Hello,

Our research group studies how people and software fly fast through tight spaces. We need a racing drone of our own: a quadcopter on five-inch propellers, flown through the pilot's video goggles. We'll build nine a year and crash them often, outdoors, in dust and damp grass but not in rain. The motors and control boards must be ours to open, measure and change, so sealed, finished ones won't do.

Each rotor should give 17.5 N of static thrust at 30,000 rpm from 22.2 V. We stock three-blade propellers, 129.4 mm across with a 5 mm bore. The battery pack has six cells, weighs 200 g and measures 75 x 40 x 35 mm; it has an XT60 plug that takes up to 40 N to pull. The aircraft also carries a 150 g action camera, 51 mm high and 29 mm deep, aimed 20 to 30 degrees upward. Without pack and action camera it should weigh 355 g. As it flies, it must fit a case compartment of 330 x 290 x 120 mm.

Please fit our usual units: a 19 mm wide nose camera with M2 side threads, to be set anywhere from 10 to 40 degrees up; a 5.8 GHz video transmitter of 30 x 29 x 13 mm with M2 threads on 20 x 20 mm; and an 868 MHz receiver. A damaged arm must come off without taking the body apart.

Performance matters more to us than cost; treat it as a premium machine. Our workshop and its suppliers machine, cast, mould, form sheet and tube, print metals and hard plastics, heat-treat, coat and make circuit boards, and can buy any catalogue part. They don't work carbon laminate or print soft elastomers.

Regards

## Design

**What the thrust does to everything else**

Four rotors at 17.5 N give 70 N. At the target mass the aircraft flies at 355 + 200 + 150 = 705 g, so the thrust amounts to 70 / 0.705 = 99 m/s². The pack then presses on its deck with 20 N and the action camera with 15 N. Each arm carries 17.5 N at its tip. Crashes will be worse but can't be put in figures, so exposed pieces must be quick to replace.

**Discs first, then the body between them**

The propellers fix the plan. A square layout with 132 mm between motors leaves 2.6 mm between left and right discs. The blade tips sweep at the height of the top deck, so the rotors would have to rise above body and pack. A square of 166 mm makes room for a body but is 295 mm long, and the case allows 290.

I choose a wide X: motors 106 mm from the centre, on arms at 38.5 degrees from the cross axis. That puts the motors 166 mm apart across and 132 mm fore and aft. The left and right discs leave a lane of 36.5 mm, and the top deck is 31.8 mm at its widest.

**Arms that come off and go back true**

A one-piece frame would be lighter at the joints, but one bent arm would scrap it. Four separate arms are clamped between a bottom and a middle plate, each by two M3 screws.

The 2.6 mm between front and rear discs makes their angle critical. The screws are about 13.5 mm apart, and up to 0.3 mm of combined clearance there lets each tip swing about 1.4 mm fore and aft. Two neighbouring discs could touch. So two 2.5 mm dowels locate each root with 0.03 mm of play, which costs about 0.3 mm of the gap. The arm has open forks at the dowels, so it draws out lengthwise once its two screws are removed.

With carbon laminate ruled out, the frame is 7075-T6 aluminium, and windows take out weight. The arm is 9.4 x 5.5 mm. At the first window two strips with 5 mm of total width remain: 17.5 N x 56 mm / 23 mm³ = 43 MPa, against a yield near 480 MPa. With the weakest section taken all along, the tip rises 0.5 mm.

**Three decks, 20 mm of room**

The arms sit between the 1.5 mm bottom plate and the 2 mm middle plate. The middle plate carries the boards and the video transmitter, and a 1.5 mm top plate carries pack and action camera. The stack screws end 18 mm above the middle plate, so 20 mm standoffs leave 2 mm.

The speed controller lies lowest. Two soft pads lead its transistors' heat into the middle plate. The flight controller sits above it, and both boards rest on silicone grommets. The video transmitter has the bay behind.

**Motors we can open**

Momentum theory gives 17.5^1.5 / √(2 x 1.2 x 0.0131) = 413 W for each rotor. With a propeller 65 % as good as ideal, that is about 630 W, or 0.20 N m at 30,000 rpm. A bought wound stator of 2050 rpm/V gives 4.66 mN m/A, so it draws 43 A; each controller channel is rated at 45 A, a margin that no-load losses may use up. The speed needs 30,000 / 2050 = 14.6 V, which leaves 7.6 V for resistance and battery sag. The motor's lasting torque is 0.1 N m, about half thrust: 35 N in all, well above the weight.

A gear would add parts and gain nothing at this speed, so the propeller sits directly on the rotor. Fourteen magnets stand inside a steel ring. At full speed each pushes outward with 0.00025 kg x 3142² x 0.0128 m = 32 N, into the ring and not away from its glue. An aluminium bell joins ring and shaft, and windows between its spokes let air reach the windings. Two 684 bearings carry the hardened stainless shaft.

The motor screws enter the 3 mm base by 3 mm, which leaves 1 mm to the windings.

**Two cameras and a pack in balance**

An action camera on top of the pack would reach 33 + 3 + 35 + 51 = 122 mm, over the limit before it has a holder. It goes ahead of the pack instead. With the pack's middle 25 mm aft and the camera's 37 mm forward, 200 x 25 nearly cancels 150 x 37: the two shift the balance by under 1 mm.

The holder turns on one bolt, and a second clamps in a curved slot 20 mm away. At 30 degrees the 15 N acts 9 mm from the pivot, so the slot must resist about 7 N by friction. The nose camera turns on its own M2 screws between two side plates.

**Ways of making nine sets**

No piece that we make is needed more than 54 times a year, so no mould or die pays. Plates and arms are milled from sheet and plate; standoffs and motor pieces are turned, with milling where needed. Feet, bumper, guard, holder and antenna mount are sintered in PA12, which allows pockets and hollows. PA12 is harder than an elastomer, so rubber pads grip the action camera, and metal sleeves carry screw force past the plastic at the feet and holder base.

**Power and leads**

Three 20 AWG leads run along each arm under two ties. A 1000 µF capacitor sits beside the battery pads. The XT60 is screwed into the antenna mount, which passes the unplugging force to the two tail standoffs. Two open channels keep the pack's leads away from the propellers. There is no switch or fuse: the radio disarms the motors and the plug isolates them. The plug sits between the rear propellers, out of safe reach while they turn, so the boards stop all rotors by themselves. The flight controller does so after 0.5 s without a valid radio command, and the speed controller after 0.1 s without a valid motor signal. After either stop the rotors stay off until the pilot has disarmed and armed them again. A watchdog resets a flight controller that hangs, and it starts again disarmed. All three are to be tested with the propellers off.

**Building and mending**

The middle plate gets its dowels, nuts and stack screws first, then arms, bottom plate and standoffs. The bumper, the two nose standoffs, feet and motors follow, then boards, nose camera and tail, and last the top plate, holder and propellers. To change an arm, unsolder three leads at the controller's edge, which lies outside the top plate, cut the ties and take out two screws.

**Check against the brief**

- Thrust of 17.5 N at 30,000 rpm: not shown, as the 43 A rest on a guessed 65 %. Thrust, current and voltage drop have to be measured; above 45 A the channels need larger transistors and the motors a stator rated higher. Full thrust holds for seconds only. Four rotors take at least 4 x 630 / 22.2 = 114 A, and the plug is rated at 60 A. The flight controller therefore adds up the time above half thrust, takes it off again at lower thrust only as fast as plug and windings cool, and cuts back to half thrust before either overheats; both times have to be measured. Half thrust takes at least 4 x 223 / 22.2 = 40 A, which the plug can carry.
- Mass of 355 g: missed. The estimate is 408 g, owing to the aluminium frame, steel shafts and a large speed controller. Saving 53 g means redesigning all three, and thinner arms would soon ring at the hovering speed or below it. Would the group accept 408 g?
- Propellers: met; they fit the 5 mm shafts, and about 1.8 mm stays between the discs with dowel play and the 0.02 mm position zones of holes and forks at their worst.
- Case: met, at 295 x 261 x 105 mm in 330 x 290 x 120 mm.
- Pack: it fits behind the holder, with about 1 mm to spare at 30 degrees. Its rear corners overhang the rear discs by under 2 mm, about 4 mm above the blades. A blade that cuts a cell can start a fire, so a 2 g aluminium plate, 1 mm thick over the discs, shields these corners from below. It ends level with the pad and takes no room at the holder, but leaves the blades about 3 mm; to be tested. A blade thrown higher in a crash could still reach the pack's side; this stays open until the plate gets upright sides.
- Action camera: 20 to 30 degrees met by the curved slot. The holder's opening is 29 x 51 mm, just the camera's size, so fit and grip are to be tested, as is the bolts' hold once the PA12 has crept.
- Nose camera at 10 to 40 degrees: there is room, but at 40 degrees the lens guard has only 0.3 mm on each side in the top plate's notch; to be tested. Transmitter and receiver: fitted.
- Unplugging at 40 N: 20 N on each plug screw; to be tested.
- Arm change: met, with soldering.
- Motors and boards open to the group: met; only the stators come wound.
- Dust and damp: to be tested. The bearing shields are the motors' only seals. Both boards lie open and need a protective lacquer.
- Frequent crashes: not shown. Drop tests must find the pieces that break too easily, and these need strengthening.
- Nine a year: met without moulds or dies. Cost: not costed.

Two more weak spots remain. The arms ring at an estimated 170 Hz, and hovering at 758 g takes about 9,800 rpm, or 163 Hz. Every rotor must therefore be balanced, and vibration at the inertial sensor measured. That doesn't part the two frequencies: the arms must also be deeper than 5.5 mm, which adds to the 408 g. Thrust also pulls each shaft against a rubber preload ring, so the rotor may lift slightly at full power; to be tested.

Open points, none of them in the model below yet:

- Needed before release: the measured times after which thrust is cut back and after which plug and windings have cooled; stiffer arms, the plate's upright sides and the boards' lacquer.
- Waiting for the group's answer: the mass.

design.py (build123d, millimetres) builds the pieces and their assembly, and ends with product, the parts list, where each made piece names the folder of its shop programs. Its other words: bodies: what moves as one, the first standing still; joins: how the copies of a body hold; joints: a tree, each at 0 in the pose drawn; holds_by: the pair that keeps a setting, or hand, or load; flexible: thin and springy; cables: drawn only; order: each copy with the way it comes from, and how far; show: about six seconds of the product at work; in_place: wound, tied or threaded where it sits; yearly: how many are made in a year; spec: the ratings, loads, sizes and flows of such a product; drives: what moves each axis; tools: tool points with their payload; balances: it walks, flies, swims or balances; tolerances: datums, sizes and fits that matter, by piece. Part 1 of 2:

FILE: design.py
"""Five-inch FPV freestyle quadcopter on a 212 mm low-profile frame. The nose points to -y."""

import math

from build123d import *


# ---- Layout
ARM_REACH = 106  # half the motor diagonal
ARM_ANGLE = 38.5  # from the cross axis
PLATE_T = 1.5
MIDDLE_T = 2
ARM_T = 5.5
SOLE_T = 4
STANDOFF_L = 20
ARM_Z = SOLE_T
BOTTOM_Z = ARM_Z - PLATE_T
MIDDLE_Z = ARM_Z + ARM_T
DECK_Z = MIDDLE_Z + MIDDLE_T
TOP_Z = DECK_Z + STANDOFF_L
ROOF_Z = TOP_Z + PLATE_T
NOSE_STANDOFF_L = TOP_Z - ARM_Z
POST_X = 12.5
NOSE_Y = -74
POST_Y = 23
TAIL_Y = 75
PRESS_NUT_AT = (25.5, 19.5)
DOWEL_AT = [(7.5, 15.5), (20.5, 19.5)]  # two pins set each arm's angle, and so the gap between the propellers
DOWEL = (2.5, 6)  # ISO 2338
DOWEL_PRESS, DOWEL_PLAY = 0.02, 0.03  # in the middle plate, in the arm
DOWEL_POSITION = 0.02  # the zone for each hole and fork, all cut in one set-up
STACK = 20  # 20 x 20 stack pattern, M3
M3_CLEAR = 3.2
M2_CLEAR = 2.2
PRINT_M3_CLEAR = 3.4
PRINT_GAP = 0.2
LIMITER_D = 4.5  # metal sleeves carry the screws' clamping force past the plastic

# ---- Plates: half outlines as (x, y, corner radius)
LOBE = 3.4  # plate round a standoff screw
BODY_X = POST_X + LOBE
EAR = [(16, 27.5, 6), (23, 28, 6), (32, 19.5, 4.5), (22.5, 10, 8), (18.5, 4, 8)]  # the clamp over one arm root
BOTTOM_NOSE = [(0, -75, 4), (8, -78.4, 3), (BODY_X, NOSE_Y - LOBE, 3), (BODY_X, -68, 6), (13, -62, 10), (13, -27.3, 4)]
MIDDLE_TAIL = [(13, 27.3, 4), (13, 68, 8), (BODY_X, 72, 4), (BODY_X, TAIL_Y + LOBE, 3), (0, TAIL_Y + LOBE, 0)]
NOSE_NOTCH = [(0, -62.8, 3), (5.4, -67, 8), (8.9, -71.8, 5)]  # room for the lens guard
TOP_SIDE = [(9.1, NOSE_Y - LOBE, 2.5), (BODY_X, NOSE_Y - LOBE, 3), (BODY_X, -69, 6), (14.5, -63, 10), (14.5, -32, 10), (BODY_X, -27, 6), (BODY_X, -19, 6), (14.5, -14, 6), (14.5, 14, 6),
            (BODY_X, 19, 6), (BODY_X, 26, 6), (14.5, 31, 6), (14.5, 66, 8), (BODY_X, 71, 6), (BODY_X, TAIL_Y + LOBE, 3), (4, TAIL_Y + LOBE, 2), (4, 66, 3.5), (0, 66, 0)]
WINDOW_R = 2.5
TOP_WINDOWS = [(-37.5, 17, 36), (0, 9, 22), (19, 9, 10), (38, 9, 22), (59.5, 22, 7)]  # y, width, length
BOTTOM_WINDOWS = [(-65, 14, 14), (-43, 12, 24), (-22, 13, 10), (0, 26, 25)]
MIDDLE_WINDOWS = [(4, 10, 37), (0, 25, 10), (53, 13.5, 24), (71.5, 15, 7)]
TIE_SLOT = (1.8, 4)
PRESS_NUT_HOLE = 4.2
COUNTERSINK_D = 6.72  # ISO 10642 M3

# ---- Arm, along its own x from the middle of the frame
ARM_W = 9.4
ARM_EDGE_R = 1
MOTOR_PCD = 16  # 16 x 16 motor pattern, M3
SHAFT_CLEAR_D = 7.5
ARM_TIP = [(-5, 10.8, 8), (7, 10.8, 6), (21.5, 2.5, 2.5)]  # from the motor's axis
ARM_NECK = 16
ROOT_X = 11.5
ROOT_NOTCH = (16.3, 4, 2.2)  # end, side, radius: clears the stack screw
ROOT_HEEL = [(39, ARM_W / 2, 8), (24, 15.5, 5), (ROOT_X, 8.8, 3)]
ARM_SLOTS = [(54, 12, 4.4), (71.5, 19, 5)]
ROOT_WINDOW = [(10, -2.5, 0), (25, -2.5, 1.5), (25, 5.5, 1.5), (22, 7, 2), (18.5, 4.2, 2), (10, 4.2, 0)]  # open at the end, where the outer dowel passes
FORK = (1.5, 4, 1)  # straight, length and flare of the mouth: the arm draws off its dowels lengthwise, once its two screws are out
TIP_WINDOW = [(-21, 2.5, 2), (-15.4, 2.5, 8), (-9, 6, 1.3), (-8.4, 2.7, 1.2), (-2.7, 2.7, 3), (-2.7, 8.6, 1.5), (2.7, 8.6, 1.5), (2.7, 2.7, 3), (8.6, 2.7, 1.5), (8.6, 7.3, 1.3),
              (18.6, 1.6, 1.5)]  # from the motor's axis, round the four screws
TIE_AT = (43, 83)  # red tie, black tie

# ---- Camera plates and flight camera
CAMERA_AT = (-67.5, 19.4)
CAMERA_TILT = 30
CAMERA_RANGE = (-9, 40)  # between bumper and top plate; flown at 10 to 40
CAMERA_W = 19  # 19 mm micro camera format, M2 at each side
CAMERA_FRONT = 3
CAMERA_BACK = 10
LENS_OUT = 10
SIDE_T = 1.5
SIDE_Y = (-70.7, -55)
SIDE_TAB = (-61, 6)  # y, length
SIDE_WINDOW = (3.6, 7, 6.5)  # aft of the pivot, width, height
SIDE_SLOT_W = 1.7
GUARD_FROM, GUARD_TO = 4, 13
GUARD_D = (16.5, 22)
GUARD_FLATS = 16.6
GUARD_MOUTH = 20
GUARD_BORE, GUARD_GRIP = 13, 0.1
GUARD_RIBS = (3, 1.2, 0.3)  # number, width, height: the ring gives between them, and goes on with about 25 N
LENS_D = GUARD_BORE + GUARD_GRIP

# ---- Standoffs
STANDOFF_D = 6
STANDOFF_WAIST = 5
STANDOFF_END = 5.5
STANDOFF_TAPER = 3.5
STANDOFF_THREAD = 8
M3_CORE = 2.5
EDGE_BREAK = 0.3

# ---- Motor 2406, heights from the top of the arm
BASE_D = 23
BASE_T = 3
BASE_SCALLOP = (13, 5.5)  # centre, radius
BASE_LEG_R = 1
TUBE_D = 11
TUBE_SHOULDER_D = 12.4
TUBE_TOP = 12.5
BEARING = (4, 9, 4)  # 684 ZZ
BEARING_RING_D = 5.6
BEARING_PRESS = 0.01
BEARING_Z = (3, 8.5)
BEARING_STOP_D = 7.8
STATOR_D, STATOR_H, STATOR_Z = 24, 6, 5.5
SLOTS, POLES = 12, 14
YOKE_D = 13.6
TOOTH_W, SHOE_T, SLOT_MOUTH = 1.7, 0.7, 1.5
COIL_R = (7.2, 11)
COIL_W = (3.4, 5.2)
COIL_END = 1.5
AIR_GAP = 0.2
MAGNET_T, MAGNET_H, MAGNET_W = 1.2, 6.5, 4.2
MAGNET_Z = STATOR_Z + (STATOR_H - MAGNET_H) / 2
BELL_D = 29
RING_Z = (3.5, 13.8)
RING_BORE = STATOR_D + 2 * (AIR_GAP + MAGNET_T)
RING_LIP = (26, 0.6)  # bore and thickness of the ledge under the magnets; the balancing putty goes below it
RING_SKIRT_BORE = 27.4  # below the ledge
RING_PRESS, RING_LEAD_IN = 0.07, 0.2
BELL_SPIGOT_Z = 11.9
BELL_TEETH_Z = 10.8  # the spigot runs on as a comb that spaces the magnets
BELL_NOTCH_W = MAGNET_W + 0.1
BELL_CEILING = 13.6
BELL_INSIDE_D = 25.2
BELL_RIM_Z = 14.6
BELL_CONE_Z = 16.6
BELL_HUB_D = 11
PROP_SEAT = 18
SPOKES = 6
BELL_WINDOW = (4.6, 12.5, 27, 1.3)  # apex, outer radius, half angle, corner radius
GLUE_GAP = 0.04
SHAFT_Z = (2.2, 32)
SHAFT_D = 5  # propeller seat, M5 x 0.8
SHAFT_PRESS = 0.03
SHAFT_SLIP = 0.01
SHAFT_THREAD = 8.5
SHAFT_TAP = 6.5
ORING_CORD = 1

# ---- Propeller 5.1 x 4.1, three blades
PROP_PITCH = 104
PROP_ROOT_ANGLE = 36
HUB_D, HUB_H = 13.5, 6.5
BLADE = [(4.5, 8, 0, 3.2, 2.2), (10, 11.5, 0.2, 3.2, 1.8), (17, 15.4, 0.6, 3.3, 1.5), (25, 16.2, 0.8, 3.4, 1.3), (34, 14.6, 0.9, 3.7, 1.1), (44, 11.8, 0.7, 3.9, 1),
         (53, 9, 0.2, 3.9, 0.8), (60, 6.4, -0.7, 3.8, 0.7), (64.6, 3, -2, 3.6, 0.5)]  # radius, chord, sweep, height, thickness
BLADE_CAMBER = 0.05
PROP_NUT = (10.6, 1, 8, 4.4, 6.3)  # flange, its thickness, across flats, top of the hexagon, height
NUT_INSERT = (6.4, 0.3)  # the nylon ring, and how far it lies under the rolled rim
ROTORS = [("front left", -1, -1, 87), ("front right", 1, -1, 95), ("rear right", 1, 1, 93), ("rear left", -1, 1, 97)]  # side, end, first blade

# ---- Foot, from the motor's axis
FOOT_SIDE = [(0.3, 10.8, 3), (8.5, 13.6, 4), (24.6, 4.2, 4.5)]
FOOT_H = 11.3
FOOT_WALL_FROM = (6, 9)  # at the sole and at the top
FOOT_MOUTH = (17, 10.9)
FOOT_EDGE_R = (2.2, 2.7)  # at the sole and at the top
FOOT_SEAT_T = 1.5  # under the screw heads, which leaves 3 mm of thread in the motor
HEAD_CLEAR_D = 6.4

# ---- Nose bumper
BUMPER_Z = (0.6, 6.4)
BUMPER_BACK = -69.5
BUMPER_SIDE = [(0, -77.2, 2), (8, -81.2, 4), (17.5, -79, 3.5), (17.5, BUMPER_BACK, 0)]
BUMPER_EDGE_R = 1.8

# ---- Action camera holder and its base
HOLDER_BASE_T = 3
HOLDER_BASE_X = 18
HOLDER_BASE_WAIST = [(17.4, -72, 6), (BODY_X, -68.5, 6), (BODY_X, -58, 10), (HOLDER_BASE_X, -48, 10)]  # where the front propellers pass
HOLDER_BASE_SIDE = [(9.1, -78, 2.5), (17.4, -78, 4), *HOLDER_BASE_WAIST, (HOLDER_BASE_X, -31, 4), (BODY_X, -27, 3), (BODY_X, -19, 3), (7, -19, 3), (4, -30, 3), (0, -30, 0)]
NOTCH_BEVEL = [(1, -63.4, 7.2, -70), (HOLDER_BASE_T, -60.6, 8.6, -70.8)]  # height, apex, corner
BASE_POCKET = (8.5, -47, 8, 26, 1.5)  # x, y, width, length, depth: from below, on each side of the fin
TIP_UNDERCUT = 2  # along both sides, for the propellers' tips
FIN_T = 4.4
FIN_PLAY = 0.3  # between the cheeks, until the bolts draw them up
FIN_PIVOT = (-40, 42.3)
FIN_BOLTS = 20
FIN_R = (6.6, 4.2)  # front, rear
SADDLE_Y = (-41.5, -35)
HOLDER_TILT = 20
HOLDER_SWING = 10
HOLDER_W = 32.5
HOLDER_ROOM = (29, 51)  # depth and height of the action camera's body
HOLDER_WALL = 2
HOLDER_RIB = (4, 20, 0.8)  # width, length, height: springs the band against the action camera's depth
GRIP_PAD = (10, 18, 1, 0.3)
GRIP_X = -2  # in line with the strip between the two cuts
KEEPER = (8, 14.5, 1.6)  # width, height above the pivot, bar: on the back, for the strap that goes round the action camera's ends
CAMERA_STRAP = (10, 1, 30, 4)  # width, thickness, length and number of its folds
HOLDER_R = 5.5
HOLDER_EDGE_R = 0.6
HOLDER_FLOOR = 4.6  # above the pivot
CHEEK_W = 24
CHEEK_R = (6, 4.5)  # front, rear
CHEEK_POCKET = [(-14, -6.5, 1), (-4.5, -3, 2), (-4.5, 3.5, 1), (-20.5, 3.5, 1), (-20.5, -1.5, 1), (-14, -2.5, 1)]  # from the gap
SCREEN_CUT = (-4, 15.3, 47, 1)  # edge, from, to, radius
LENS_CUT = (0.3, 18.7, 57, 6)
LENS_BEVEL = 1
LENS_CUT_TIP = 1.4  # where its curve leaves the roof square, not as a feather edge
WASHER_T = 0.5

# ---- Electronics, all
STACK_NUT_T = 1.5
GROMMET_D, GROMMET_HOLE = 5.6, 4
ESC_T, FC_T = 1.6, 1.6
ESC_GROMMET = (2, 1.5)  # flange below and above the board
FC_GROMMET = (3.5, 1.5)
ESC_Z = DECK_Z + STACK_NUT_T + ESC_GROMMET[0]
FC_Z = ESC_Z + ESC_T + ESC_GROMMET[1] + FC_GROMMET[0]
ESC_X, ESC_Y, ESC_TAB_X = 23.5, 19, 8.5  # as wide as its 5 x 6 transistors need
ESC_SIDE = [(0, -22, 0), (ESC_TAB_X, -22, 1.5), (ESC_TAB_X, -ESC_Y, 1), (ESC_X, -ESC_Y, 2), (ESC_X, ESC_Y, 2), (ESC_TAB_X, ESC_Y, 1), (ESC_TAB_X, 25.5, 1.5), (0, 25.5, 0)]
FET_X, FET_H = 17.2, 1
PHASE_X, PHASE_PITCH = 21.9, 6
GAP_PAD = (16, 5, 36)  # x, width, length: leads the transistors' heat into the middle plate
BATTERY_PAD = (3.6, 22.3)
BATTERY_HOLE = 2.8
CAPACITOR_PADS = [(7.3, 21.3), (7.3, 23.8)]  # plus, minus
FC_SIZE = (30, 36)
WIRE_PADS = (6.9, 16.6, 1.7)  # first x, y, pitch
CAPACITOR = (10, 20, 32)  # diameter, length, y
CAPACITOR_X = -3
VIDEO = (30, 29, 13)
VIDEO_Y = 53
VIDEO_HOLES = 20  # 20 x 20, M2
VIDEO_SLOT = 4
RECEIVER = (18, 11, 4)
RECEIVER_Y = -35
BUZZER = (18, 12, 11)
BUZZER_Y = -47.5
XT60 = (15.6, 16, 8.2)  # body of the XT60 plug
XT60_FLANGE = (27, 3, 20.5)  # width, thickness, between its screws
XT60_PITCH = 7.2
XT60_AT = (78, 27)  # its back, its axis
XT60_CUP = (4.4, 4)  # diameter, length
TERMINAL_SLEEVE = (7, 0.4)  # length, wall

# ---- Antennas and their mount
SLEEVE_D = 8.6
MOUNT_H = STANDOFF_L - PRINT_GAP
MOUNT_Y = (70.6, XT60_AT[0] + XT60[1] - XT60_FLANGE[1])
MOUNT_WALL = 2.4
MOUNT_BRIDGE = (79, 86, 38)  # from y, to y, top
LEAD_CLIP = (8, 34.5, 3.6)  # x, z, bore: two open channels keep the pack's leads out of the propellers
PLUG_PILOT = (1.7, 7.2)  # diameter and depth, for 2.2 mm tapping screws
ANTENNA_FOOT = (82.5, 35.5)
ANTENNA_ANGLE = 55
ANTENNA_TUBE = (7, 11)
ANTENNA_STEM, ANTENNA_BORE = 3.2, 3.5
ANTENNA_TIE_AT = 7.5  # along the tube
ANTENNA_CAP = (8, 14)
DIPOLE_HUB = (5, 18)
DIPOLE_AT = (MOUNT_Y[1] + 1.7, DECK_Z + DIPOLE_HUB[0] / 2)
DIPOLE_L, DIPOLE_D, DIPOLE_SWEEP, DIPOLE_DROOP = 65, 1.6, 17, 7
DIPOLE_TIE_X = 4.5

# ---- Pad, straps and ties
PAD_W, PAD_T = 15, 3
PAD_BARS = [(-15, 28, 6), (15.5, 28, 7), (52.5, 28, 6)]  # y, width, length: across the plate beside the straps, so that the pack can't rock
PACK_PLATE = [(14.6, 56, 1.5), (14.6, 49, 1), (21, 49, 2), (21, 65, 2)]  # under the pack's rear corners, which overhang the propellers; open in front for the pad's last bar
PACK_PLATE_T = 1  # over the propellers
PACK_PLATE_FOOT = 28  # the width that stands on the top plate
PACK_PLATE_POCKET = (60.2, 22, 5.6)  # y, width, length: from below, over the top plate's window
STRAP_W, STRAP_T = 20, 1.2
STRAP_Y = (0, 38)
STRAP_SLOT = (9.3, 3, 22)  # x, width, length
STRAP_THROUGH = [(-STRAP_SLOT[0], ROOF_Z + STRAP_T / 2), (-STRAP_SLOT[0], TOP_Z - STRAP_T / 2), (STRAP_SLOT[0], TOP_Z - STRAP_T / 2), (STRAP_SLOT[0], ROOF_Z + STRAP_T / 2)]
FRONT_STRAP = [(-24.2, 32.8), (-18, 33.6), *STRAP_THROUGH, (18, 33.6), (25, 30.5), (28.5, 39), (23, 47.2), (-2, 48.5), (-16, 45.5), (-24, 37.5), (-33, 20), (-43.5, 18.5), (-45, 32), (-33, 45), (-10, 50.8),
               (27.5, 48.9)]  # from the buckle to the tail, as (x, z)
REAR_STRAP = [(-30, 35.7), (-17, 33.6), *STRAP_THROUGH, (16, 33.6), (25, 35.5), (23, 43), (-5, 51), (-20, 50), (-29, 41.5), (-36, 35.4), (-42.5, 36.5), (-40, 46), (-26, 54), (-9, 54), (27, 43.7)]
STRAP_STUCK = [(8, 48.9, -3), (10, 47.6, -16)]  # where the hook-and-loop tape holds the tail, and its slope
PULL_TAB = (24, 2, 4, 1.5)  # length, thickness, corner radius, seam from its edge
BUCKLE = (23, 8, 1.6)  # length, width, wire
BUCKLE_AT = [(-24.5, 31.5, 180), (-30.5, 37, 133)]  # its sewn bar, and the way it points
TIE_W, TIE_T = 2, 0.7
TIE_HEAD = (3, 3.4, 2.6)
MOTOR_LEAD_D = 1.8  # 20 AWG
BATTERY_LEAD_D = 3.5  # 14 AWG
SIGNAL_D = 0.7  # 30 AWG

UP = (Align.CENTER, Align.CENTER, Align.MIN)
DOWN = (Align.CENTER, Align.CENTER, Align.MAX)


def polar(r, angle):
    return r * math.cos(math.radians(angle)), r * math.sin(math.radians(angle))


def turned(point, angle):
    c, s = polar(1, angle)
    return point[0] * c - point[1] * s, point[0] * s + point[1] * c


def four(x, y):
    return [(-x, -y), (x, -y), (x, y), (-x, y)]


def pair(x, y):
    return [(-x, y), (x, y)]


def outline(corners):
    """A face from corners (x, y, radius)."""
    with BuildSketch(mode=Mode.PRIVATE) as sketch:
        Polygon(*[c[:2] for c in corners], align=None)
        for x, y, radius in corners:
            if radius:
                fillet(sketch.vertices().sort_by_distance((x, y, 0))[0], radius)
    return sketch.sketch


def symmetric(half):
    """The whole outline from its half at x >= 0."""
    right = [c for c in half if c[0] or c[2]]
    return outline(right + [(-x, y, r) for x, y, r in reversed(right) if x])


def both_sides(half):
    """Corners at y > 0, led by their mirror images."""
    return [(x, -y, r) for x, y, r in half] + half[::-1]


def spun(points):
    """A half section (radius, height) to revolve about z."""
    with BuildSketch(Plane.XZ, mode=Mode.PRIVATE) as sketch:
        Polygon(*points, align=None)
    return sketch.sketch


POSTS = four(POST_X, POST_Y)
NOSE_POSTS = pair(POST_X, NOSE_Y)
TAIL_POSTS = pair(POST_X, TAIL_Y)
PRESS_NUTS = four(*PRESS_NUT_AT)
STACK_HOLES = four(STACK / 2, STACK / 2)
MOTOR_HOLES = [polar(MOTOR_PCD / 2, a) for a in (45, 315, 135, 225)]
ARM_SCREWS = [turned((POST_X, POST_Y), -ARM_ANGLE), turned(PRESS_NUT_AT, -ARM_ANGLE)]
DOWELS = [spot for at in DOWEL_AT for spot in four(*at)]
ARM_DOWELS = [turned(at, -ARM_ANGLE) for at in DOWEL_AT]
VIDEO_SCREWS = [(x, VIDEO_Y + y) for x, y in four(VIDEO_HOLES / 2, VIDEO_HOLES / 2)]
SIDE_X = (CAMERA_W + SIDE_T) / 2
FRONT_EAR = [(x, -y, r) for x, y, r in EAR]
FIN_FRONT = (FIN_PIVOT[0] - FIN_BOLTS, FIN_PIVOT[1])
HOLDER_BOLT = turned((-FIN_BOLTS, 0), HOLDER_TILT)
HOLDER_FRONT = HOLDER_BOLT[0] - CHEEK_R[0]
HOLDER_BACK, HOLDER_TOP = HOLDER_FRONT + HOLDER_ROOM[0] + 2 * HOLDER_WALL, HOLDER_FLOOR + HOLDER_ROOM[1] + 2 * HOLDER_WALL
GRIP_PADS = [Pos(GRIP_X, (HOLDER_FRONT + HOLDER_BACK) / 2, z) for z in (HOLDER_FLOOR + HOLDER_WALL + GRIP_PAD[3] - GRIP_PAD[2], HOLDER_TOP - HOLDER_WALL - GRIP_PAD[3])]
PLUG_SCREWS = pair(XT60_FLANGE[2] / 2, XT60_AT[1])
CLAMP_TIES = (BUZZER[0] / 2 + TIE_T / 2, CAPACITOR[0] / 2 + TIE_T / 2)


def arm_corners():
    tip = [(ARM_REACH - ARM_NECK, ARM_W / 2, 12)] + [(ARM_REACH + x, y, r) for x, y, r in ARM_TIP]
    end, side, r = ROOT_NOTCH
    root = [(ROOT_X, side, 1.5), (end, side, r), (end, -ARM_W / 2, 1.5)]
    return both_sides(tip) + ROOT_HEEL + root


def root_forks():
    half, (straight, mouth, flare) = (DOWEL[0] + DOWEL_PLAY) / 2, FORK
    with BuildSketch(mode=Mode.PRIVATE) as forks:
        with Locations(*ARM_DOWELS):
            Circle(half)
            add(outline(both_sides([(-straight - mouth, half + flare, 0), (-straight, half, 0), (0, half, 0)])))
    return forks.sketch


def make_arm():
    with BuildPart() as arm:
        extrude(outline(arm_corners()), ARM_T, dir=(0, 0, 1))
        fillet(arm.edges().filter_by(Plane.XY), ARM_EDGE_R)
        with BuildSketch():
            add(outline(ROOT_WINDOW))
            add(root_forks())
            with Locations((ARM_REACH, 0)):
                add(outline(both_sides(TIP_WINDOW)))
            for x, length, width in ARM_SLOTS:
                with Locations((x, 0)):
                    SlotOverall(length, width)
        extrude(amount=ARM_T, dir=(0, 0, 1), mode=Mode.SUBTRACT)
        with Locations(*ARM_SCREWS, *[(ARM_REACH + x, y) for x, y in MOTOR_HOLES]):
            Hole(M3_CLEAR / 2)
    return arm.part


def windows(rows):
    with BuildSketch(mode=Mode.PRIVATE) as sketch:
        for y, width, length in rows:
            with Locations((0, y)):
                RectangleRounded(width, length, WINDOW_R)
    return sketch.sketch


def side_slots():
    with BuildSketch(mode=Mode.PRIVATE) as sketch:
        with Locations(*pair(SIDE_X, SIDE_TAB[0])):
            SlotCenterToCenter(SIDE_TAB[1] - 0.6, SIDE_SLOT_W, rotation=90)
    return sketch.sketch


def make_bottom_plate():
    with BuildPart() as plate:
        with BuildSketch():
            add(symmetric(BOTTOM_NOSE + FRONT_EAR[1:] + EAR[::-1] + [(9, EAR[0][1], 3), (0, 17, 6)]))
            add(windows(BOTTOM_WINDOWS), mode=Mode.SUBTRACT)
            add(side_slots(), mode=Mode.SUBTRACT)
            with Locations(*pair(CLAMP_TIES[0], BUZZER_Y)):
                SlotOverall(TIE_SLOT[1], TIE_SLOT[0], rotation=90, mode=Mode.SUBTRACT)
        extrude(amount=PLATE_T)
        with Locations(*POSTS, *NOSE_POSTS, *PRESS_NUTS):
            Hole(M3_CLEAR / 2)
    return plate.part


def make_middle_plate():
    with BuildPart() as plate:
        with BuildSketch():
            add(symmetric([(0, -18, 6), (9, -EAR[0][1], 3)] + FRONT_EAR + EAR[:0:-1] + MIDDLE_TAIL))
            add(windows(MIDDLE_WINDOWS), mode=Mode.SUBTRACT)
            with Locations(*VIDEO_SCREWS):
                SlotOverall(VIDEO_SLOT, M2_CLEAR, rotation=90, mode=Mode.SUBTRACT)
            with Locations(*[(0, CAPACITOR[2] + side * CLAMP_TIES[1]) for side in (-1, 1)]):
                SlotOverall(TIE_SLOT[1], TIE_SLOT[0], mode=Mode.SUBTRACT)
        extrude(amount=MIDDLE_T)
        with Locations(*POSTS, *TAIL_POSTS):
            Hole(M3_CLEAR / 2)
        with Locations(*DOWELS):
            Hole((DOWEL[0] - DOWEL_PRESS) / 2)
        with Locations(*PRESS_NUTS):
            Hole(PRESS_NUT_HOLE / 2)
        with Locations(Plane.XY.rotated((180, 0, 0))), Locations(*STACK_HOLES):
            CounterSinkHole(M3_CLEAR / 2, COUNTERSINK_D / 2, counter_sink_angle=90)
    return plate.part


def make_top_plate():
    with BuildPart() as plate:
        with BuildSketch():
            add(symmetric(NOSE_NOTCH + TOP_SIDE))
            add(windows(TOP_WINDOWS), mode=Mode.SUBTRACT)
            with Locations(*[spot for y in STRAP_Y for spot in pair(STRAP_SLOT[0], y)]):
                RectangleRounded(*STRAP_SLOT[1:], 1, mode=Mode.SUBTRACT)
            add(side_slots(), mode=Mode.SUBTRACT)
        extrude(amount=PLATE_T)
        with Locations(*POSTS, *NOSE_POSTS, *TAIL_POSTS):
            Hole(M3_CLEAR / 2)
    return plate.part


def make_camera_plate():
    """Lies flat: x runs aft from the camera's pivot, y up."""
    front, back = (y - CAMERA_AT[0] for y in SIDE_Y)
    low, high = ARM_Z - CAMERA_AT[1], TOP_Z - CAMERA_AT[1] - 0.1
    tab_x, tab_l = SIDE_TAB[0] - CAMERA_AT[0], SIDE_TAB[1]
    with BuildPart() as plate:
        with BuildSketch():
            add(outline([(front, low, 1), (back, low, 1), (back, low + 4, 3), (back - 5, 0, 10), (back, high - 4, 3), (back, high, 1), (front, high, 1)]))
            with Locations((tab_x, low), (tab_x, high)):
                RectangleRounded(tab_l, 2 * (PLATE_T - 0.2), 0.6)
            with Locations(*[(tab_x + side * (tab_l / 2 + 0.8), z) for side in (-1, 1) for z in (low, high)]):
                Circle(0.8, mode=Mode.SUBTRACT)  # reliefs, so that the shoulders seat
            with Locations((SIDE_WINDOW[0], low + 0.9 * SIDE_WINDOW[2]), (SIDE_WINDOW[0], high - 0.9 * SIDE_WINDOW[2])):
                RectangleRounded(*SIDE_WINDOW[1:], 2, mode=Mode.SUBTRACT)
        extrude(amount=SIDE_T)
        Hole(M2_CLEAR / 2)
    return plate.part


def standoff_side(length):
    r, waist = STANDOFF_D / 2, STANDOFF_WAIST / 2
    half = [(r - EDGE_BREAK, 0), (r, EDGE_BREAK), (r, STANDOFF_END), (waist, STANDOFF_END + STANDOFF_TAPER)]
    return half + [(x, length - z) for x, z in reversed(half)]


def standoff(length):
    with BuildPart() as post:
        revolve(spun([(0, 0), *standoff_side(length), (0, length)]), Axis.Z)
        Hole(M3_CORE / 2)
        with Locations((0, 0, 0), (0, 0, length - STANDOFF_THREAD)):
            Cylinder(1.5, STANDOFF_THREAD, align=UP, mode=Mode.SUBTRACT)
    return post.part


def make_standoff():
    return standoff(STANDOFF_L)


def make_nose_standoff():
    return standoff(NOSE_STANDOFF_L)


# ---------------------------------------------------------------- Motor
def make_motor_base():
    bore, stop, c = (BEARING[1] - BEARING_PRESS) / 2, BEARING_STOP_D / 2, EDGE_BREAK
    tube, shoulder = (TUBE_D - GLUE_GAP) / 2, TUBE_SHOULDER_D / 2
    with BuildPart() as base:
        with BuildSketch() as legs:
            Circle(BASE_D / 2)
            with PolarLocations(BASE_SCALLOP[0], 4):
                Circle(BASE_SCALLOP[1], mode=Mode.SUBTRACT)
            fillet([v for v in legs.vertices() if abs(math.hypot(v.X, v.Y) - BASE_D / 2) < 0.01], BASE_LEG_R)
        extrude(amount=BASE_T)
        revolve(spun([(0, 0), (shoulder, 0), (shoulder, STATOR_Z), (tube, STATOR_Z), (tube, TUBE_TOP - c), (tube - c, TUBE_TOP), (0, TUBE_TOP)]), Axis.Z)
        revolve(spun([(0, 0), (bore + c, 0), (bore, c), (bore, BEARING_Z[0] + BEARING[2]), (stop, BEARING_Z[0] + BEARING[2]), (stop, BEARING_Z[1]), (bore, BEARING_Z[1]),
                      (bore, TUBE_TOP - c), (bore + c, TUBE_TOP), (0, TUBE_TOP)]), Axis.Z, mode=Mode.SUBTRACT)
        with Locations(*MOTOR_HOLES):
            Hole(1.5)
    return base.part


def make_motor_bell():
    bore, spigot, c = SHAFT_D / 2, (RING_BORE + RING_PRESS) / 2, EDGE_BREAK
    with BuildPart() as bell:
        revolve(spun([(bore + c, BELL_CEILING), (BELL_INSIDE_D / 2, BELL_CEILING), (BELL_INSIDE_D / 2, BELL_TEETH_Z), (spigot - c, BELL_TEETH_Z), (spigot, BELL_TEETH_Z + c), (spigot, RING_Z[1]),
                      (BELL_D / 2, RING_Z[1]), (BELL_D / 2, BELL_RIM_Z - c), (BELL_D / 2 - c, BELL_RIM_Z), (BELL_INSIDE_D / 2, BELL_RIM_Z), (BELL_HUB_D / 2, BELL_CONE_Z),
                      (BELL_HUB_D / 2, PROP_SEAT), (bore, PROP_SEAT), (bore, BELL_CEILING + c)]), Axis.Z)
        with BuildSketch():
            with PolarLocations(0, SPOKES):
                add(bell_window())
        extrude(amount=PROP_SEAT, mode=Mode.SUBTRACT)
        with BuildSketch():
            with PolarLocations(BELL_INSIDE_D / 2, POLES):
                Rectangle(BELL_D - BELL_INSIDE_D, BELL_NOTCH_W)
        extrude(amount=BELL_SPIGOT_Z, mode=Mode.SUBTRACT)
    return bell.part


def bell_window():
    apex, outer, angle, corner = BELL_WINDOW
    with BuildSketch(mode=Mode.PRIVATE) as window:
        with BuildLine():
            Polyline(polar(outer, angle), (apex, 0), polar(outer, -angle))
            ThreePointArc(polar(outer, -angle), (outer, 0), polar(outer, angle))
        make_face()
        fillet(window.vertices(), corner)
    return window.sketch


def make_flux_ring():
    (low, high), bore, skirt, lip, under, c = RING_Z, RING_BORE / 2, RING_SKIRT_BORE / 2, RING_LIP[0] / 2, MAGNET_Z - RING_LIP[1], EDGE_BREAK
    with BuildPart() as ring:
        revolve(spun([(skirt, low), (BELL_D / 2 - c, low), (BELL_D / 2, low + c), (BELL_D / 2, high), (bore + RING_LEAD_IN, high), (bore, high - RING_LEAD_IN), (bore, MAGNET_Z), (lip, MAGNET_Z),
                      (lip, under), (skirt, under)]), Axis.Z)
    return ring.part


def shaft_side(stock=0):
    """stock: what is left a side on journal and bell seat for grinding."""
    (low, high), c = SHAFT_Z, EDGE_BREAK
    journal, collar, seat, stud = (BEARING[0] - SHAFT_SLIP) / 2 + stock, BEARING_RING_D / 2, (SHAFT_D + SHAFT_PRESS) / 2 + stock, SHAFT_D / 2
    return [(journal - 0.2, low), (journal, low + 0.2), (journal, TUBE_TOP), (collar, TUBE_TOP), (collar + 0.7, TUBE_TOP + 0.4), (collar + 0.7, BELL_CEILING), (seat, BELL_CEILING),
            (seat, PROP_SEAT - c), (stud, PROP_SEAT), (stud, high - 0.5), (stud - 0.5, high)]


def make_motor_shaft():
    with BuildPart() as shaft:
        revolve(spun([(M3_CORE / 2, SHAFT_Z[0]), *shaft_side(), (M3_CORE / 2, SHAFT_Z[1])]), Axis.Z)
        with Locations((0, 0, SHAFT_Z[0])):
            Cylinder(1.5, SHAFT_TAP, align=UP, mode=Mode.SUBTRACT)
    return shaft.part


def make_stator_core():
    """A bonded stack of 0.2 mm sheets, drawn as one block"""
    with BuildPart() as core:
        with BuildSketch(Plane.XY.offset(STATOR_Z)):
            Circle(STATOR_D / 2)
            Circle(STATOR_D / 2 - SHOE_T, mode=Mode.SUBTRACT)
            with PolarLocations(STATOR_D / 2, SLOTS, 180 / SLOTS):
                Rectangle(4 * SHOE_T, SLOT_MOUTH, mode=Mode.SUBTRACT)
            with PolarLocations((STATOR_D - SHOE_T) / 4, SLOTS):
                Rectangle((STATOR_D - SHOE_T) / 2, TOOTH_W)
            Circle(YOKE_D / 2)
            Circle(TUBE_D / 2, mode=Mode.SUBTRACT)
        extrude(amount=STATOR_H)
    return core.part


def make_winding():
    """Twelve coils and the ring of wire that links them."""
    middle = STATOR_Z + STATOR_H / 2
    with BuildPart() as coil:
        for r, width in zip(COIL_R, COIL_W):
            with BuildSketch(Plane.YZ.offset(r)):
                with Locations((0, middle)):
                    RectangleRounded(width, STATOR_H + 2 * COIL_END, COIL_END)
        loft()
        with Locations((0, 0, middle)):
            Box(STATOR_D, TOOTH_W, STATOR_H, mode=Mode.SUBTRACT)
    with BuildPart() as winding:
        with PolarLocations(0, SLOTS):
            add(coil.part)
        with BuildSketch(Plane.XY.offset(STATOR_Z - 1)):
            Circle(COIL_R[0] + 0.6)
            Circle(YOKE_D / 2, mode=Mode.SUBTRACT)
        extrude(amount=0.8)
    return winding.part


def make_magnet():
    inner = STATOR_D / 2 + AIR_GAP
    with BuildPart() as magnet:
        with BuildSketch():
            Circle(inner + MAGNET_T)
            Circle(inner, mode=Mode.SUBTRACT)
            Rectangle(BELL_D, MAGNET_W, align=(Align.MIN, Align.CENTER), mode=Mode.INTERSECT)
        extrude(amount=MAGNET_H)
    return magnet.part


def ring(outside, inside, height):
    with BuildPart() as part:
        Cylinder(outside / 2, height, align=UP)
        Hole(inside / 2)
    return part.part


def make_bearing_outer():
    shield, race, out, h = BEARING_RING_D / 2 + 0.1, BEARING_STOP_D / 2, BEARING[1] / 2, BEARING[2]
    with BuildPart() as outer:
        revolve(spun([(shield, 0.3), (race, 0.3), (race, 0), (out, 0), (out, h), (race, h), (race, h - 0.3), (shield, h - 0.3)]), Axis.Z)
    return outer.part


def make_o_ring():
    with BuildPart() as o_ring:
        Torus((BEARING[0] + ORING_CORD) / 2, ORING_CORD / 2)
    return o_ring.part


def propeller(hand):
    """hand: 1 turns anticlockwise from above, -1 clockwise."""
    sections = []
    for r, chord, sweep, height, thick in BLADE:
        angle = min(PROP_ROOT_ANGLE, math.degrees(math.atan(PROP_PITCH / (2 * math.pi * r))))

        def spot(along, side):
            rise = 4 * BLADE_CAMBER * chord * along * (1 - along) + side * (0.12 + (thick - 0.24) * 1.3 * math.sqrt(along) * (1 - along))
            y, z = turned((chord * (0.5 - along), rise - BLADE_CAMBER * chord / 2), angle)
            return r, hand * (sweep + y), height + z

        back, face = ([spot(along, side) for along in (0, 0.08, 0.3, 0.6, 1)] for side in (1, -1))
        steps = [0, 0.12, 0.33, 0.62, 1]
        sections.append(Face(Wire([Edge.make_spline(back, parameters=steps), Edge.make_line(back[-1], face[-1]), Edge.make_spline(face, parameters=steps), Edge.make_line(face[0], back[0])])))
    with BuildPart() as blade:
        loft(sections)
    with BuildPart() as prop:
        Cylinder(HUB_D / 2, HUB_H, align=UP)
        with PolarLocations(0, 3):
            add(blade.part)
        Hole(SHAFT_D / 2 + 0.05)
    return prop.part


def make_propeller_nut():
    flange, flange_t, flats, top, height = PROP_NUT
    with BuildPart() as nut:
        with BuildSketch():
            RegularPolygon(flats / 2, 6, major_radius=False)
        extrude(amount=top)
        Cone(flats / 2 + top, flats / 2, top, align=UP, mode=Mode.INTERSECT)
        revolve(spun([(0, 0), (flange / 2, 0), (flange / 2, flange_t * 0.7), (flats / 2 - 0.1, flange_t * 1.5), (flats / 2 - 0.1, height - 0.8), (flats / 2 - 0.5, height), (0, height)]), Axis.Z)
        with Locations((0, 0, height)):
            CounterBoreHole(SHAFT_D / 2, NUT_INSERT[0] / 2, NUT_INSERT[1])
    return nut.part


def make_foot():
    mouth, half = FOOT_MOUTH
    with BuildPart() as foot:
        extrude(outline(both_sides(FOOT_SIDE)), FOOT_H, dir=(0, 0, 1))
        fillet(foot.edges().group_by(Axis.Z)[0], FOOT_EDGE_R[0])
        fillet(foot.edges().group_by(Axis.Z)[-1], FOOT_EDGE_R[1])
        with BuildSketch(Plane.XZ):  # only the sole runs on under the motor
            Polygon((-2, SOLE_T), (FOOT_WALL_FROM[0], SOLE_T), (FOOT_WALL_FROM[1], MIDDLE_Z), (FOOT_WALL_FROM[1], FOOT_H + 1), (-2, FOOT_H + 1), align=None)
        extrude(amount=20, both=True, mode=Mode.SUBTRACT)
        with BuildSketch(Plane.XY.offset(SOLE_T)):  # the pocket for the arm's tip
            add(outline([(x, -y, r) for x, y, r in ARM_TIP[1:]] + ARM_TIP[:0:-1] + [(0, ARM_TIP[0][1], 0), (0, -ARM_TIP[0][1], 0)]))
            offset(amount=PRINT_GAP)
        extrude(amount=ARM_T + PRINT_GAP, mode=Mode.SUBTRACT)
        with BuildSketch(Plane.XY.offset(SOLE_T)):  # open round the motor
            add(outline([(FOOT_WALL_FROM[0], -half, 0), (mouth, 0, 2), (FOOT_WALL_FROM[0], half, 0)]))
        extrude(amount=FOOT_H, mode=Mode.SUBTRACT)
        with Locations(Plane.XY.rotated((180, 0, 0))), Locations(*MOTOR_HOLES[:2]):
            CounterBoreHole((LIMITER_D + PRINT_GAP) / 2, HEAD_CLEAR_D / 2, SOLE_T - FOOT_SEAT_T, SOLE_T)
        Hole(SHAFT_CLEAR_D / 2)
    return foot.part


def make_nose_bumper():
    low, high = BUMPER_Z
    with BuildPart() as bumper:
        with BuildSketch(Plane.XY.offset(low)):
            add(symmetric(BUMPER_SIDE))
        extrude(amount=high - low)
        fillet([e for e in bumper.edges().filter_by(Plane.XY) if e.center().Y < BUMPER_BACK - 0.1], BUMPER_EDGE_R)
        with BuildSketch(Plane.XY.offset(BOTTOM_Z - PRINT_GAP / 2)):  # the pocket for the bottom plate
            add(symmetric(BOTTOM_NOSE[:3] + [(BODY_X, BUMPER_BACK + 1, 0)]))
            offset(amount=PRINT_GAP)
        extrude(amount=PLATE_T + PRINT_GAP, mode=Mode.SUBTRACT)
        with Locations(*NOSE_POSTS):
            Hole(HEAD_CLEAR_D / 2)
        with Locations((0, SIDE_Y[0] - PRINT_GAP, BOTTOM_Z)):  # room for the camera and its plates
            Box(CAMERA_W + 2 * SIDE_T + 2 * PRINT_GAP, 5, high, align=(Align.CENTER, Align.MIN, Align.MIN), mode=Mode.SUBTRACT)
    return bumper.part


def make_lens_guard():
    """Along z from the camera's pivot."""
    bore, (ribs, rib_w, rib_h) = GUARD_BORE / 2, GUARD_RIBS
    with BuildPart() as mouth:
        with Locations((0, 0, GUARD_TO)):
            Cone(bore - 0.5, GUARD_MOUTH / 2, GUARD_TO - LENS_OUT + 1, align=DOWN)
        Box(GUARD_FLATS - 2, 30, 30, mode=Mode.INTERSECT)
    with BuildPart() as guard:
        revolve(spun([(bore + 0.4, GUARD_FROM), (GUARD_D[0] / 2, GUARD_FROM), (GUARD_D[1] / 2, GUARD_TO - 1), (GUARD_D[1] / 2, GUARD_TO), (bore, GUARD_TO), (bore, GUARD_FROM + 0.4)]), Axis.Z)
        Box(GUARD_FLATS, 30, 30, mode=Mode.INTERSECT)
        add(mouth.part, mode=Mode.SUBTRACT)
        with BuildSketch():
            Circle(bore + rib_h)
            with PolarLocations(bore, ribs, 90):
                Rectangle(4 * rib_h, rib_w, mode=Mode.SUBTRACT)
        extrude(amount=GUARD_TO, mode=Mode.SUBTRACT)
    return guard.part


def fin_slot():
    spot = lambda r, angle: Vector(FIN_PIVOT) + Vector(polar(r, 180 - angle))
    half = PRINT_M3_CLEAR / 2
    with BuildSketch(mode=Mode.PRIVATE) as slot:
        with BuildLine():
            for r in (FIN_BOLTS - half, FIN_BOLTS + half):
                ThreePointArc(spot(r, 0), spot(r, HOLDER_SWING / 2), spot(r, HOLDER_SWING))
            for angle, way in ((0, -90), (HOLDER_SWING, 90)):
                ThreePointArc(spot(FIN_BOLTS - half, angle), spot(FIN_BOLTS, angle) + Vector(polar(half, 180 - angle - way)), spot(FIN_BOLTS + half, angle))
        make_face()
    return slot.sketch


def make_holder_base():
    top = ROOF_Z + HOLDER_BASE_T
    (front_y, z), rear_y, (front_r, rear_r) = FIN_FRONT, FIN_PIVOT[0], FIN_R
    with BuildPart() as fin:
        with BuildSketch(Plane.YZ):
            add(outline([(front_y - 1, top - 1, 0), (rear_y + rear_r, top - 1, 0), (rear_y + rear_r, z + 3.4, rear_r), (front_y - 2, z + front_r + 2, 5), (front_y - front_r - 0.6, z + 2, 4),
                         (front_y - front_r, z - 2, 3)]))
        extrude(amount=FIN_T / 2, both=True)
        chamfer(fin.edges().filter_by(Plane.YZ), 0.4)  # leads the cheeks on
        with BuildSketch(Plane.YZ):  # the pivot, and a curved slot for the front bolt
            with Locations(FIN_PIVOT):
                Circle(PRINT_M3_CLEAR / 2)
            add(fin_slot())
        extrude(amount=FIN_T, both=True, mode=Mode.SUBTRACT)
    with BuildPart() as base:
        with BuildSketch(Plane.XY.offset(ROOF_Z)):
            add(symmetric(NOSE_NOTCH + HOLDER_BASE_SIDE))
        extrude(amount=HOLDER_BASE_T)
        fillet(base.edges().group_by(Axis.Z)[-1], 0.8)
        for height, apex, x, y in NOTCH_BEVEL:
            with BuildSketch(Plane.XY.offset(ROOF_Z + height)):
                Polygon((0, apex), (-x, y), (0, NOSE_Y), (x, y), align=None)
        loft(mode=Mode.SUBTRACT)
        with BuildSketch(Plane.XZ):
            with Locations(*pair(HOLDER_BASE_X, ROOF_Z)):
                RegularPolygon(TIP_UNDERCUT, 4)
        extrude(amount=-HOLDER_BASE_SIDE[1][1], mode=Mode.SUBTRACT)
        with BuildSketch(Plane.XY.offset(ROOF_Z)):
            with Locations(*pair(*BASE_POCKET[:2])):
                RectangleRounded(*BASE_POCKET[2:4], WINDOW_R)
        extrude(amount=BASE_POCKET[4], mode=Mode.SUBTRACT)
        with Locations(*NOSE_POSTS, *POSTS[:2]):
            Hole((LIMITER_D + PRINT_GAP) / 2)
        with Locations((0, SADDLE_Y[0], top)):  # the cheeks bear here when the holder is pushed sideways
            Box(CHEEK_W, SADDLE_Y[1] - SADDLE_Y[0], z - CHEEK_R[1] - PRINT_GAP - top, align=(Align.CENTER, Align.MIN, Align.MIN))
        add(fin.part)
    return base.part


def make_camera_holder():
    """Upright, with its pivot on the x axis."""
    front, back, top = HOLDER_FRONT, HOLDER_BACK, HOLDER_TOP
    depth, height = back - front, top - HOLDER_FLOOR
    (keeper_w, keeper_z, bar), slot = KEEPER, (CAMERA_STRAP[1] + 2 * PRINT_GAP, CAMERA_STRAP[0] + 2 * PRINT_GAP)
    with BuildPart() as holder:
        with BuildSketch(Plane.YZ):
            add(outline([(front, HOLDER_FLOOR, 0), (back, HOLDER_FLOOR, HOLDER_R), (back, top, HOLDER_R), (front, top, HOLDER_R)]))
            with Locations((front + depth / 2, HOLDER_FLOOR + height / 2)):
                RectangleRounded(*HOLDER_ROOM, HOLDER_R - HOLDER_WALL, mode=Mode.SUBTRACT)
        extrude(amount=HOLDER_W / 2, both=True)
        fillet(holder.edges().filter_by(Plane.YZ), HOLDER_EDGE_R)
        with Locations(*GRIP_PADS):
            Box(GRIP_PAD[0] + 2 * PRINT_GAP, GRIP_PAD[1] + 2 * PRINT_GAP, GRIP_PAD[2], align=UP, mode=Mode.SUBTRACT)
        with BuildSketch(Plane.YZ):  # the strap's keeper
            with Locations((back - bar, keeper_z)):
                RectangleRounded(slot[0] + 2 * bar, slot[1] + 2 * bar, 1, align=(Align.MIN, Align.CENTER))
            with Locations((back, keeper_z)):
                Rectangle(*slot, align=(Align.MIN, Align.CENTER), mode=Mode.SUBTRACT)
        extrude(amount=keeper_w / 2, both=True)
        with BuildSketch(Plane.XY.offset(HOLDER_FLOOR + height / 2)):
            with Locations(((SCREEN_CUT[0] + LENS_CUT[0]) / 2, back - HOLDER_WALL)):
                Ellipse(HOLDER_RIB[0] / 2, HOLDER_RIB[2])
        extrude(amount=HOLDER_RIB[1] / 2, both=True)
        with BuildSketch(Plane.YZ):  # the cheeks, round about both bolts
            corner = math.tan(math.radians(45 + HOLDER_TILT / 2) + math.asin((CHEEK_R[0] - CHEEK_R[1]) / FIN_BOLTS) / 2)
            add(outline([(front, HOLDER_BOLT[1] - CHEEK_R[0] * corner, CHEEK_R[0]), (CHEEK_R[1], -CHEEK_R[1] / corner, CHEEK_R[1]), (CHEEK_R[1], HOLDER_FLOOR + 1, 0), (front, HOLDER_FLOOR + 1, 0)]))
            with Locations((0, 0), HOLDER_BOLT):
                Circle(PRINT_M3_CLEAR / 2, mode=Mode.SUBTRACT)
        extrude(amount=CHEEK_W / 2, both=True)
        with BuildSketch(Plane.YZ):  # the gap for the fin
            Polygon((front - 1, -20), (back, -20), (back, HOLDER_FLOOR), (front + 4, HOLDER_FLOOR), (front + 1.2, 0.5), (front - 1, 0.5), align=None)
        extrude(amount=(FIN_T + FIN_PLAY) / 2, both=True, mode=Mode.SUBTRACT)
        extrude(Plane.YZ * outline(CHEEK_POCKET), CHEEK_W / 2 - HOLDER_WALL, both=True, mode=Mode.SUBTRACT)
        for side, (edge, low, high, radius) in ((-1, SCREEN_CUT), (1, LENS_CUT)):
            with BuildSketch(Plane.XZ.offset(-front + 1)):
                with Locations((edge + side * HOLDER_W / 2, HOLDER_FLOOR + (low + high) / 2)):
                    RectangleRounded(HOLDER_W, high - low, radius)
                with Locations((LENS_CUT_TIP, top)):
                    Rectangle(HOLDER_W, 2 * HOLDER_R, align=(Align.MIN, Align.CENTER))
            extrude(amount=-HOLDER_R - 1, mode=Mode.SUBTRACT)
        edge, low, high, radius = LENS_CUT
        for grown in (0, LENS_BEVEL + 1):  # the bevel round the lens cut
            with BuildSketch(Plane.XZ.offset(grown - LENS_BEVEL - front)):
                with Locations((edge + HOLDER_W / 2, HOLDER_FLOOR + (low + high) / 2)):
                    RectangleRounded(HOLDER_W + 2 * grown, high - low + 2 * grown, radius + grown)
        loft(mode=Mode.SUBTRACT)
    return holder.part


def make_grip_pad():
    with BuildPart() as pad:
        with BuildSketch():
            RectangleRounded(*GRIP_PAD[:2], 1)
        extrude(amount=GRIP_PAD[2])
    return pad.part


ANTENNA_PLANE = Plane((0, *ANTENNA_FOOT), (1, 0, 0), (0, *polar(1, ANTENNA_ANGLE)))

def make_antenna_mount():
    """Slides over the tail standoffs; holds the battery plug and both antennas"""
    width, (front, back), (bridge_y, bridge_end, bridge_z) = XT60_FLANGE[0], MOUNT_Y, MOUNT_BRIDGE
    hollow_h = XT60_AT[1] - XT60[2] / 2 - DECK_Z - MOUNT_WALL
    with BuildPart() as mount:
        with BuildSketch(Plane.XY.offset(DECK_Z)):
            with Locations(*TAIL_POSTS):
                Circle(SLEEVE_D / 2)
            with Locations((0, (front + back) / 2)):
                Rectangle(width, back - front)
        extrude(amount=MOUNT_H)
        with BuildSketch(Plane.XZ.offset(-bridge_y)):  # the bridge over the plug
            add(symmetric([(width / 2, TOP_Z - 3, 0), (width / 2, ROOF_Z, 1), (ANTENNA_TUBE[0] / 2, bridge_z, 1)]))
            with Locations(*pair(*LEAD_CLIP[:2])):
                Circle(LEAD_CLIP[2] / 2, mode=Mode.SUBTRACT)
        extrude(amount=bridge_end - bridge_y, dir=(0, 1, 0))
        chamfer(mount.edges().filter_by(Axis.Z).group_by(Axis.Y)[-1], 1)
        with Locations(ANTENNA_PLANE):
            Cylinder(ANTENNA_TUBE[0] / 2, ANTENNA_TUBE[1], align=UP)
            with Locations((0, (ANTENNA_BORE - ANTENNA_STEM) / 2, -4)):  # the tie draws the stem against the back of the bore
                Cylinder(ANTENNA_BORE / 2, ANTENNA_TUBE[1] + 8, align=UP, mode=Mode.SUBTRACT)
            with Locations((0, 0, ANTENNA_TIE_AT)):  # a notch, so that the tie wraps the stem
                Box(ANTENNA_TUBE[0] + 1, 4, TIE_W + 0.6, align=(Align.CENTER, Align.MIN, Align.CENTER), mode=Mode.SUBTRACT)
        with Locations((0, bridge_y, TOP_Z + 1)):  # way out for the coaxial lead
            Box(ANTENNA_BORE, 6, 5, mode=Mode.SUBTRACT)
        with BuildSketch(Plane.XZ.offset(-back)):  # for the plug and the dipole's ties
            with Locations((0, XT60_AT[1])):
                Rectangle(XT60[0] + 2 * PRINT_GAP, XT60[2] + 2 * PRINT_GAP)
            with Locations(*pair(DIPOLE_TIE_X, DECK_Z + DIPOLE_HUB[0])):
                Rectangle(TIE_W + 1, 2 * TIE_T, align=(Align.CENTER, Align.MIN))
        extrude(amount=back - front, mode=Mode.SUBTRACT)
        with Locations((0, front, DECK_Z)):  # hollow under the plug
            Box(XT60[0] + 2 * PRINT_GAP, 2 * (back - front - MOUNT_WALL), hollow_h, align=UP, mode=Mode.SUBTRACT)
        with Locations((0, TAIL_Y + SLEEVE_D / 2, DECK_Z)):
            Box(width - MOUNT_WALL, back - MOUNT_WALL - TAIL_Y - SLEEVE_D / 2, hollow_h, align=(Align.CENTER, Align.MIN, Align.MIN), mode=Mode.SUBTRACT)
        with Locations((0, *DIPOLE_AT)):  # the dipole's bed
            Cylinder(DIPOLE_HUB[0] / 2, width, rotation=(0, 90, 0), mode=Mode.SUBTRACT)
        with BuildSketch(Plane.XZ.offset(-back)):
            with Locations(*PLUG_SCREWS):
                Circle(PLUG_PILOT[0] / 2)
        extrude(amount=PLUG_PILOT[1], mode=Mode.SUBTRACT)
        with Locations(*TAIL_POSTS):
            Hole((STANDOFF_D + PRINT_GAP) / 2)
    return mount.part


def make_pack_plate():
    """As high as the pad, so that the pack lies level on both."""
    with BuildPart() as plate:
        extrude(symmetric(PACK_PLATE), PAD_T, dir=(0, 0, 1))
        with BuildSketch():  # milled away from below: the pocket, and both sides over the propellers
            add(windows([PACK_PLATE_POCKET]))
            with Locations(*pair(PACK_PLATE_FOOT, PACK_PLATE_POCKET[0])):
                Rectangle(PACK_PLATE_FOOT, 2 * PACK_PLATE_FOOT)
        extrude(amount=PAD_T - PACK_PLATE_T, mode=Mode.SUBTRACT)
    return plate.part


def make_battery_pad():
    front, back = PAD_BARS[0][0], PAD_BARS[-1][0]
    with BuildPart() as pad:
        with BuildSketch():
            with Locations((0, (front + back) / 2)):
                Rectangle(PAD_W, back - front)
            add(windows(PAD_BARS))
            add(windows(TOP_WINDOWS[1:4]), mode=Mode.SUBTRACT)
        extrude(amount=PAD_T)
    return pad.part


# ---------------------------------------------------------------- Boards
def board(shape, thickness):
    with BuildPart() as bare:
        extrude(shape, thickness, dir=(0, 0, 1))
        with Locations(*STACK_HOLES):
            Hole(GROMMET_HOLE / 2)
    return bare.part


def make_speed_controller():
    with BuildPart() as controller:
        add(board(symmetric(ESC_SIDE), ESC_T))
        with Locations(*pair(*BATTERY_PAD)):
            Hole(BATTERY_HOLE / 2)
    return controller.part


def make_flight_controller():
    return board(outline([(x, y, 3) for x, y in four(FC_SIZE[0] / 2, FC_SIZE[1] / 2)]), FC_T)


def make_gap_pad():
    """Squeezed between the middle plate and the lower transistors."""
    with BuildPart() as pad:
        Box(*GAP_PAD[1:], ESC_Z - FET_H - DECK_Z, align=UP)
    return pad.part


def grommet(flanges, thickness):
    low, high = flanges
    with BuildPart() as part:
        revolve(spun([(1.5, -low), (GROMMET_D / 2, -low), (GROMMET_D / 2, 0), (GROMMET_HOLE / 2, 0), (GROMMET_HOLE / 2, thickness), (GROMMET_D / 2, thickness), (GROMMET_D / 2, thickness + high),
                      (1.5, thickness + high)]), Axis.Z)
    return part.part


# ---------------------------------------------------------------- Bought units
def make_flight_camera():
    """Looks along z from its pivot."""
    with BuildPart() as camera:
        with BuildSketch(Plane.XY.offset(-CAMERA_BACK)):
            RectangleRounded(CAMERA_W, CAMERA_W, 2)
        extrude(amount=CAMERA_BACK + CAMERA_FRONT)
        chamfer(camera.edges().group_by(Axis.Z)[0], 0.8)
        Cylinder(LENS_D / 2, LENS_OUT, align=UP)
        chamfer(camera.edges().group_by(Axis.Z)[-1], 0.5)
        with Locations((0, 0, LENS_OUT)):
            for r, depth in ((5.5, 0.3), (4.8, 0.6), (4.2, 1)):  # the stepped ring round the glass
                Cylinder(r, depth, align=DOWN, mode=Mode.SUBTRACT)
        with Locations(Plane.YZ.offset(CAMERA_W / 2), Plane.ZY.offset(CAMERA_W / 2)):
            Cylinder(1, 4, align=DOWN, mode=Mode.SUBTRACT)
    return camera.part


def make_camera_lens():
    with BuildPart() as lens:
        with BuildSketch(Plane.XZ):
            with BuildLine():
                Polyline((0, 2), (0, 0), (4.2, 0), (4.2, 0.8))
                TangentArc((0, 2), (4.2, 0.8), tangent=(1, 0))
            make_face()
        revolve(axis=Axis.Z)
    return lens.part


def make_video_unit():
    with BuildPart() as unit:
        with BuildSketch():
            RectangleRounded(*VIDEO[:2], 3)
        extrude(amount=VIDEO[2])
        with Locations((0, 0, VIDEO[2])), GridLocations(3, 0, 6, 1):
            Box(1.4, VIDEO[1] - 8, 1.6, mode=Mode.SUBTRACT)  # cooling ribs
        with BuildSketch(Plane.XY.offset(4), Plane.XY.offset(8)):  # the boards between the three heat spreaders
            Rectangle(40, 40)
            RectangleRounded(VIDEO[0] - 1.5, VIDEO[1] - 1.5, 2.5, mode=Mode.SUBTRACT)
        extrude(amount=1.2, mode=Mode.SUBTRACT)
        with Locations(*four(VIDEO_HOLES / 2, VIDEO_HOLES / 2)):
            Cylinder(1, 5, align=UP, mode=Mode.SUBTRACT)
    return unit.part


def wrapped(size):
    with BuildPart() as module:
        Box(*size, align=UP)
        fillet(module.edges().filter_by(Axis.Y), 1)
    return module.part


def make_buzzer():
    with BuildPart() as buzzer:
        add(wrapped(BUZZER))
        with Locations((4, 3.5, BUZZER[2])):
            Hole(1, 2)
    return buzzer.part


def make_capacitor():
    with BuildPart() as can:
        Cylinder(CAPACITOR[0] / 2, CAPACITOR[1])
        fillet(can.edges().filter_by(GeomType.CIRCLE), 0.8)
        with Locations((0, 0, CAPACITOR[1] / 2 - 2.5)):
            Torus(CAPACITOR[0] / 2 + 0.4, 0.8, mode=Mode.SUBTRACT)
    return can.part


def make_battery_plug():
    """XT60 for a panel, male: its back at y = 0, the mouth aft."""
    w, length, h = XT60
    with BuildPart() as plug:
        with BuildSketch(Plane.XZ) as body:
            Rectangle(w, h)
            chamfer(body.vertices().group_by(Axis.X)[0], 2.5)
        extrude(amount=-length)
        with BuildSketch(Plane.XZ.offset(-length)):  # the flange
            RectangleRounded(XT60_FLANGE[0], h, 3)
            with Locations(*pair(XT60_FLANGE[2] / 2, 0)):
                Circle(1.3, mode=Mode.SUBTRACT)
        extrude(amount=XT60_FLANGE[1])
        with BuildSketch(Plane.XZ.offset(-length)):
            add(body.sketch_local)
            offset(amount=-0.8, kind=Kind.INTERSECTION)
            with Locations(*pair(XT60_PITCH / 2, 0)):
                Circle(1.75, mode=Mode.SUBTRACT)
        extrude(amount=8, mode=Mode.SUBTRACT)
        with BuildSketch(Plane.XZ):  # solder cups
            with Locations(*pair(XT60_PITCH / 2, 0)):
                Circle(XT60_CUP[0] / 2)
        extrude(amount=XT60_CUP[1])
    return plug.part


def make_terminal_sleeve():
    """Heat-shrink over a solder cup and the end of its lead."""
    (length, wall), cup, lead = TERMINAL_SLEEVE, XT60_CUP[0] / 2, BATTERY_LEAD_D / 2
    inside = [(cup, 0), (cup, XT60_CUP[1]), (lead, XT60_CUP[1] + 1.5), (lead, length)]
    with BuildPart() as sleeve:
        revolve(spun(inside + [(r + wall, z) for r, z in reversed(inside)]), Axis.Z)
    return sleeve.part


def make_video_antenna():
    with BuildPart() as antenna:
        with Locations((0, 0, ANTENNA_TUBE[1])):
            Cylinder(ANTENNA_CAP[0] / 2, ANTENNA_CAP[1], align=UP)
        fillet(antenna.edges().filter_by(GeomType.CIRCLE), 1)
        Cylinder(ANTENNA_STEM / 2, ANTENNA_TUBE[1], align=UP)
    return antenna.part


def make_receiver_antenna():
    reach, drop = polar(1, DIPOLE_DROOP)
    x, y = polar(reach, DIPOLE_SWEEP)
    with BuildPart() as antenna:
        Cylinder(DIPOLE_HUB[0] / 2, DIPOLE_HUB[1], rotation=(0, 90, 0))
        for side in (-1, 1):
            with Locations(Plane((side * (DIPOLE_HUB[1] / 2 - 1), 0, 0), z_dir=(side * x, -y, -drop))):
                Cylinder(DIPOLE_D / 2, DIPOLE_L, align=UP)
                with Locations((0, 0, DIPOLE_L)):
                    Cylinder(1.3, 8, align=DOWN)  # end cap
    return antenna.part
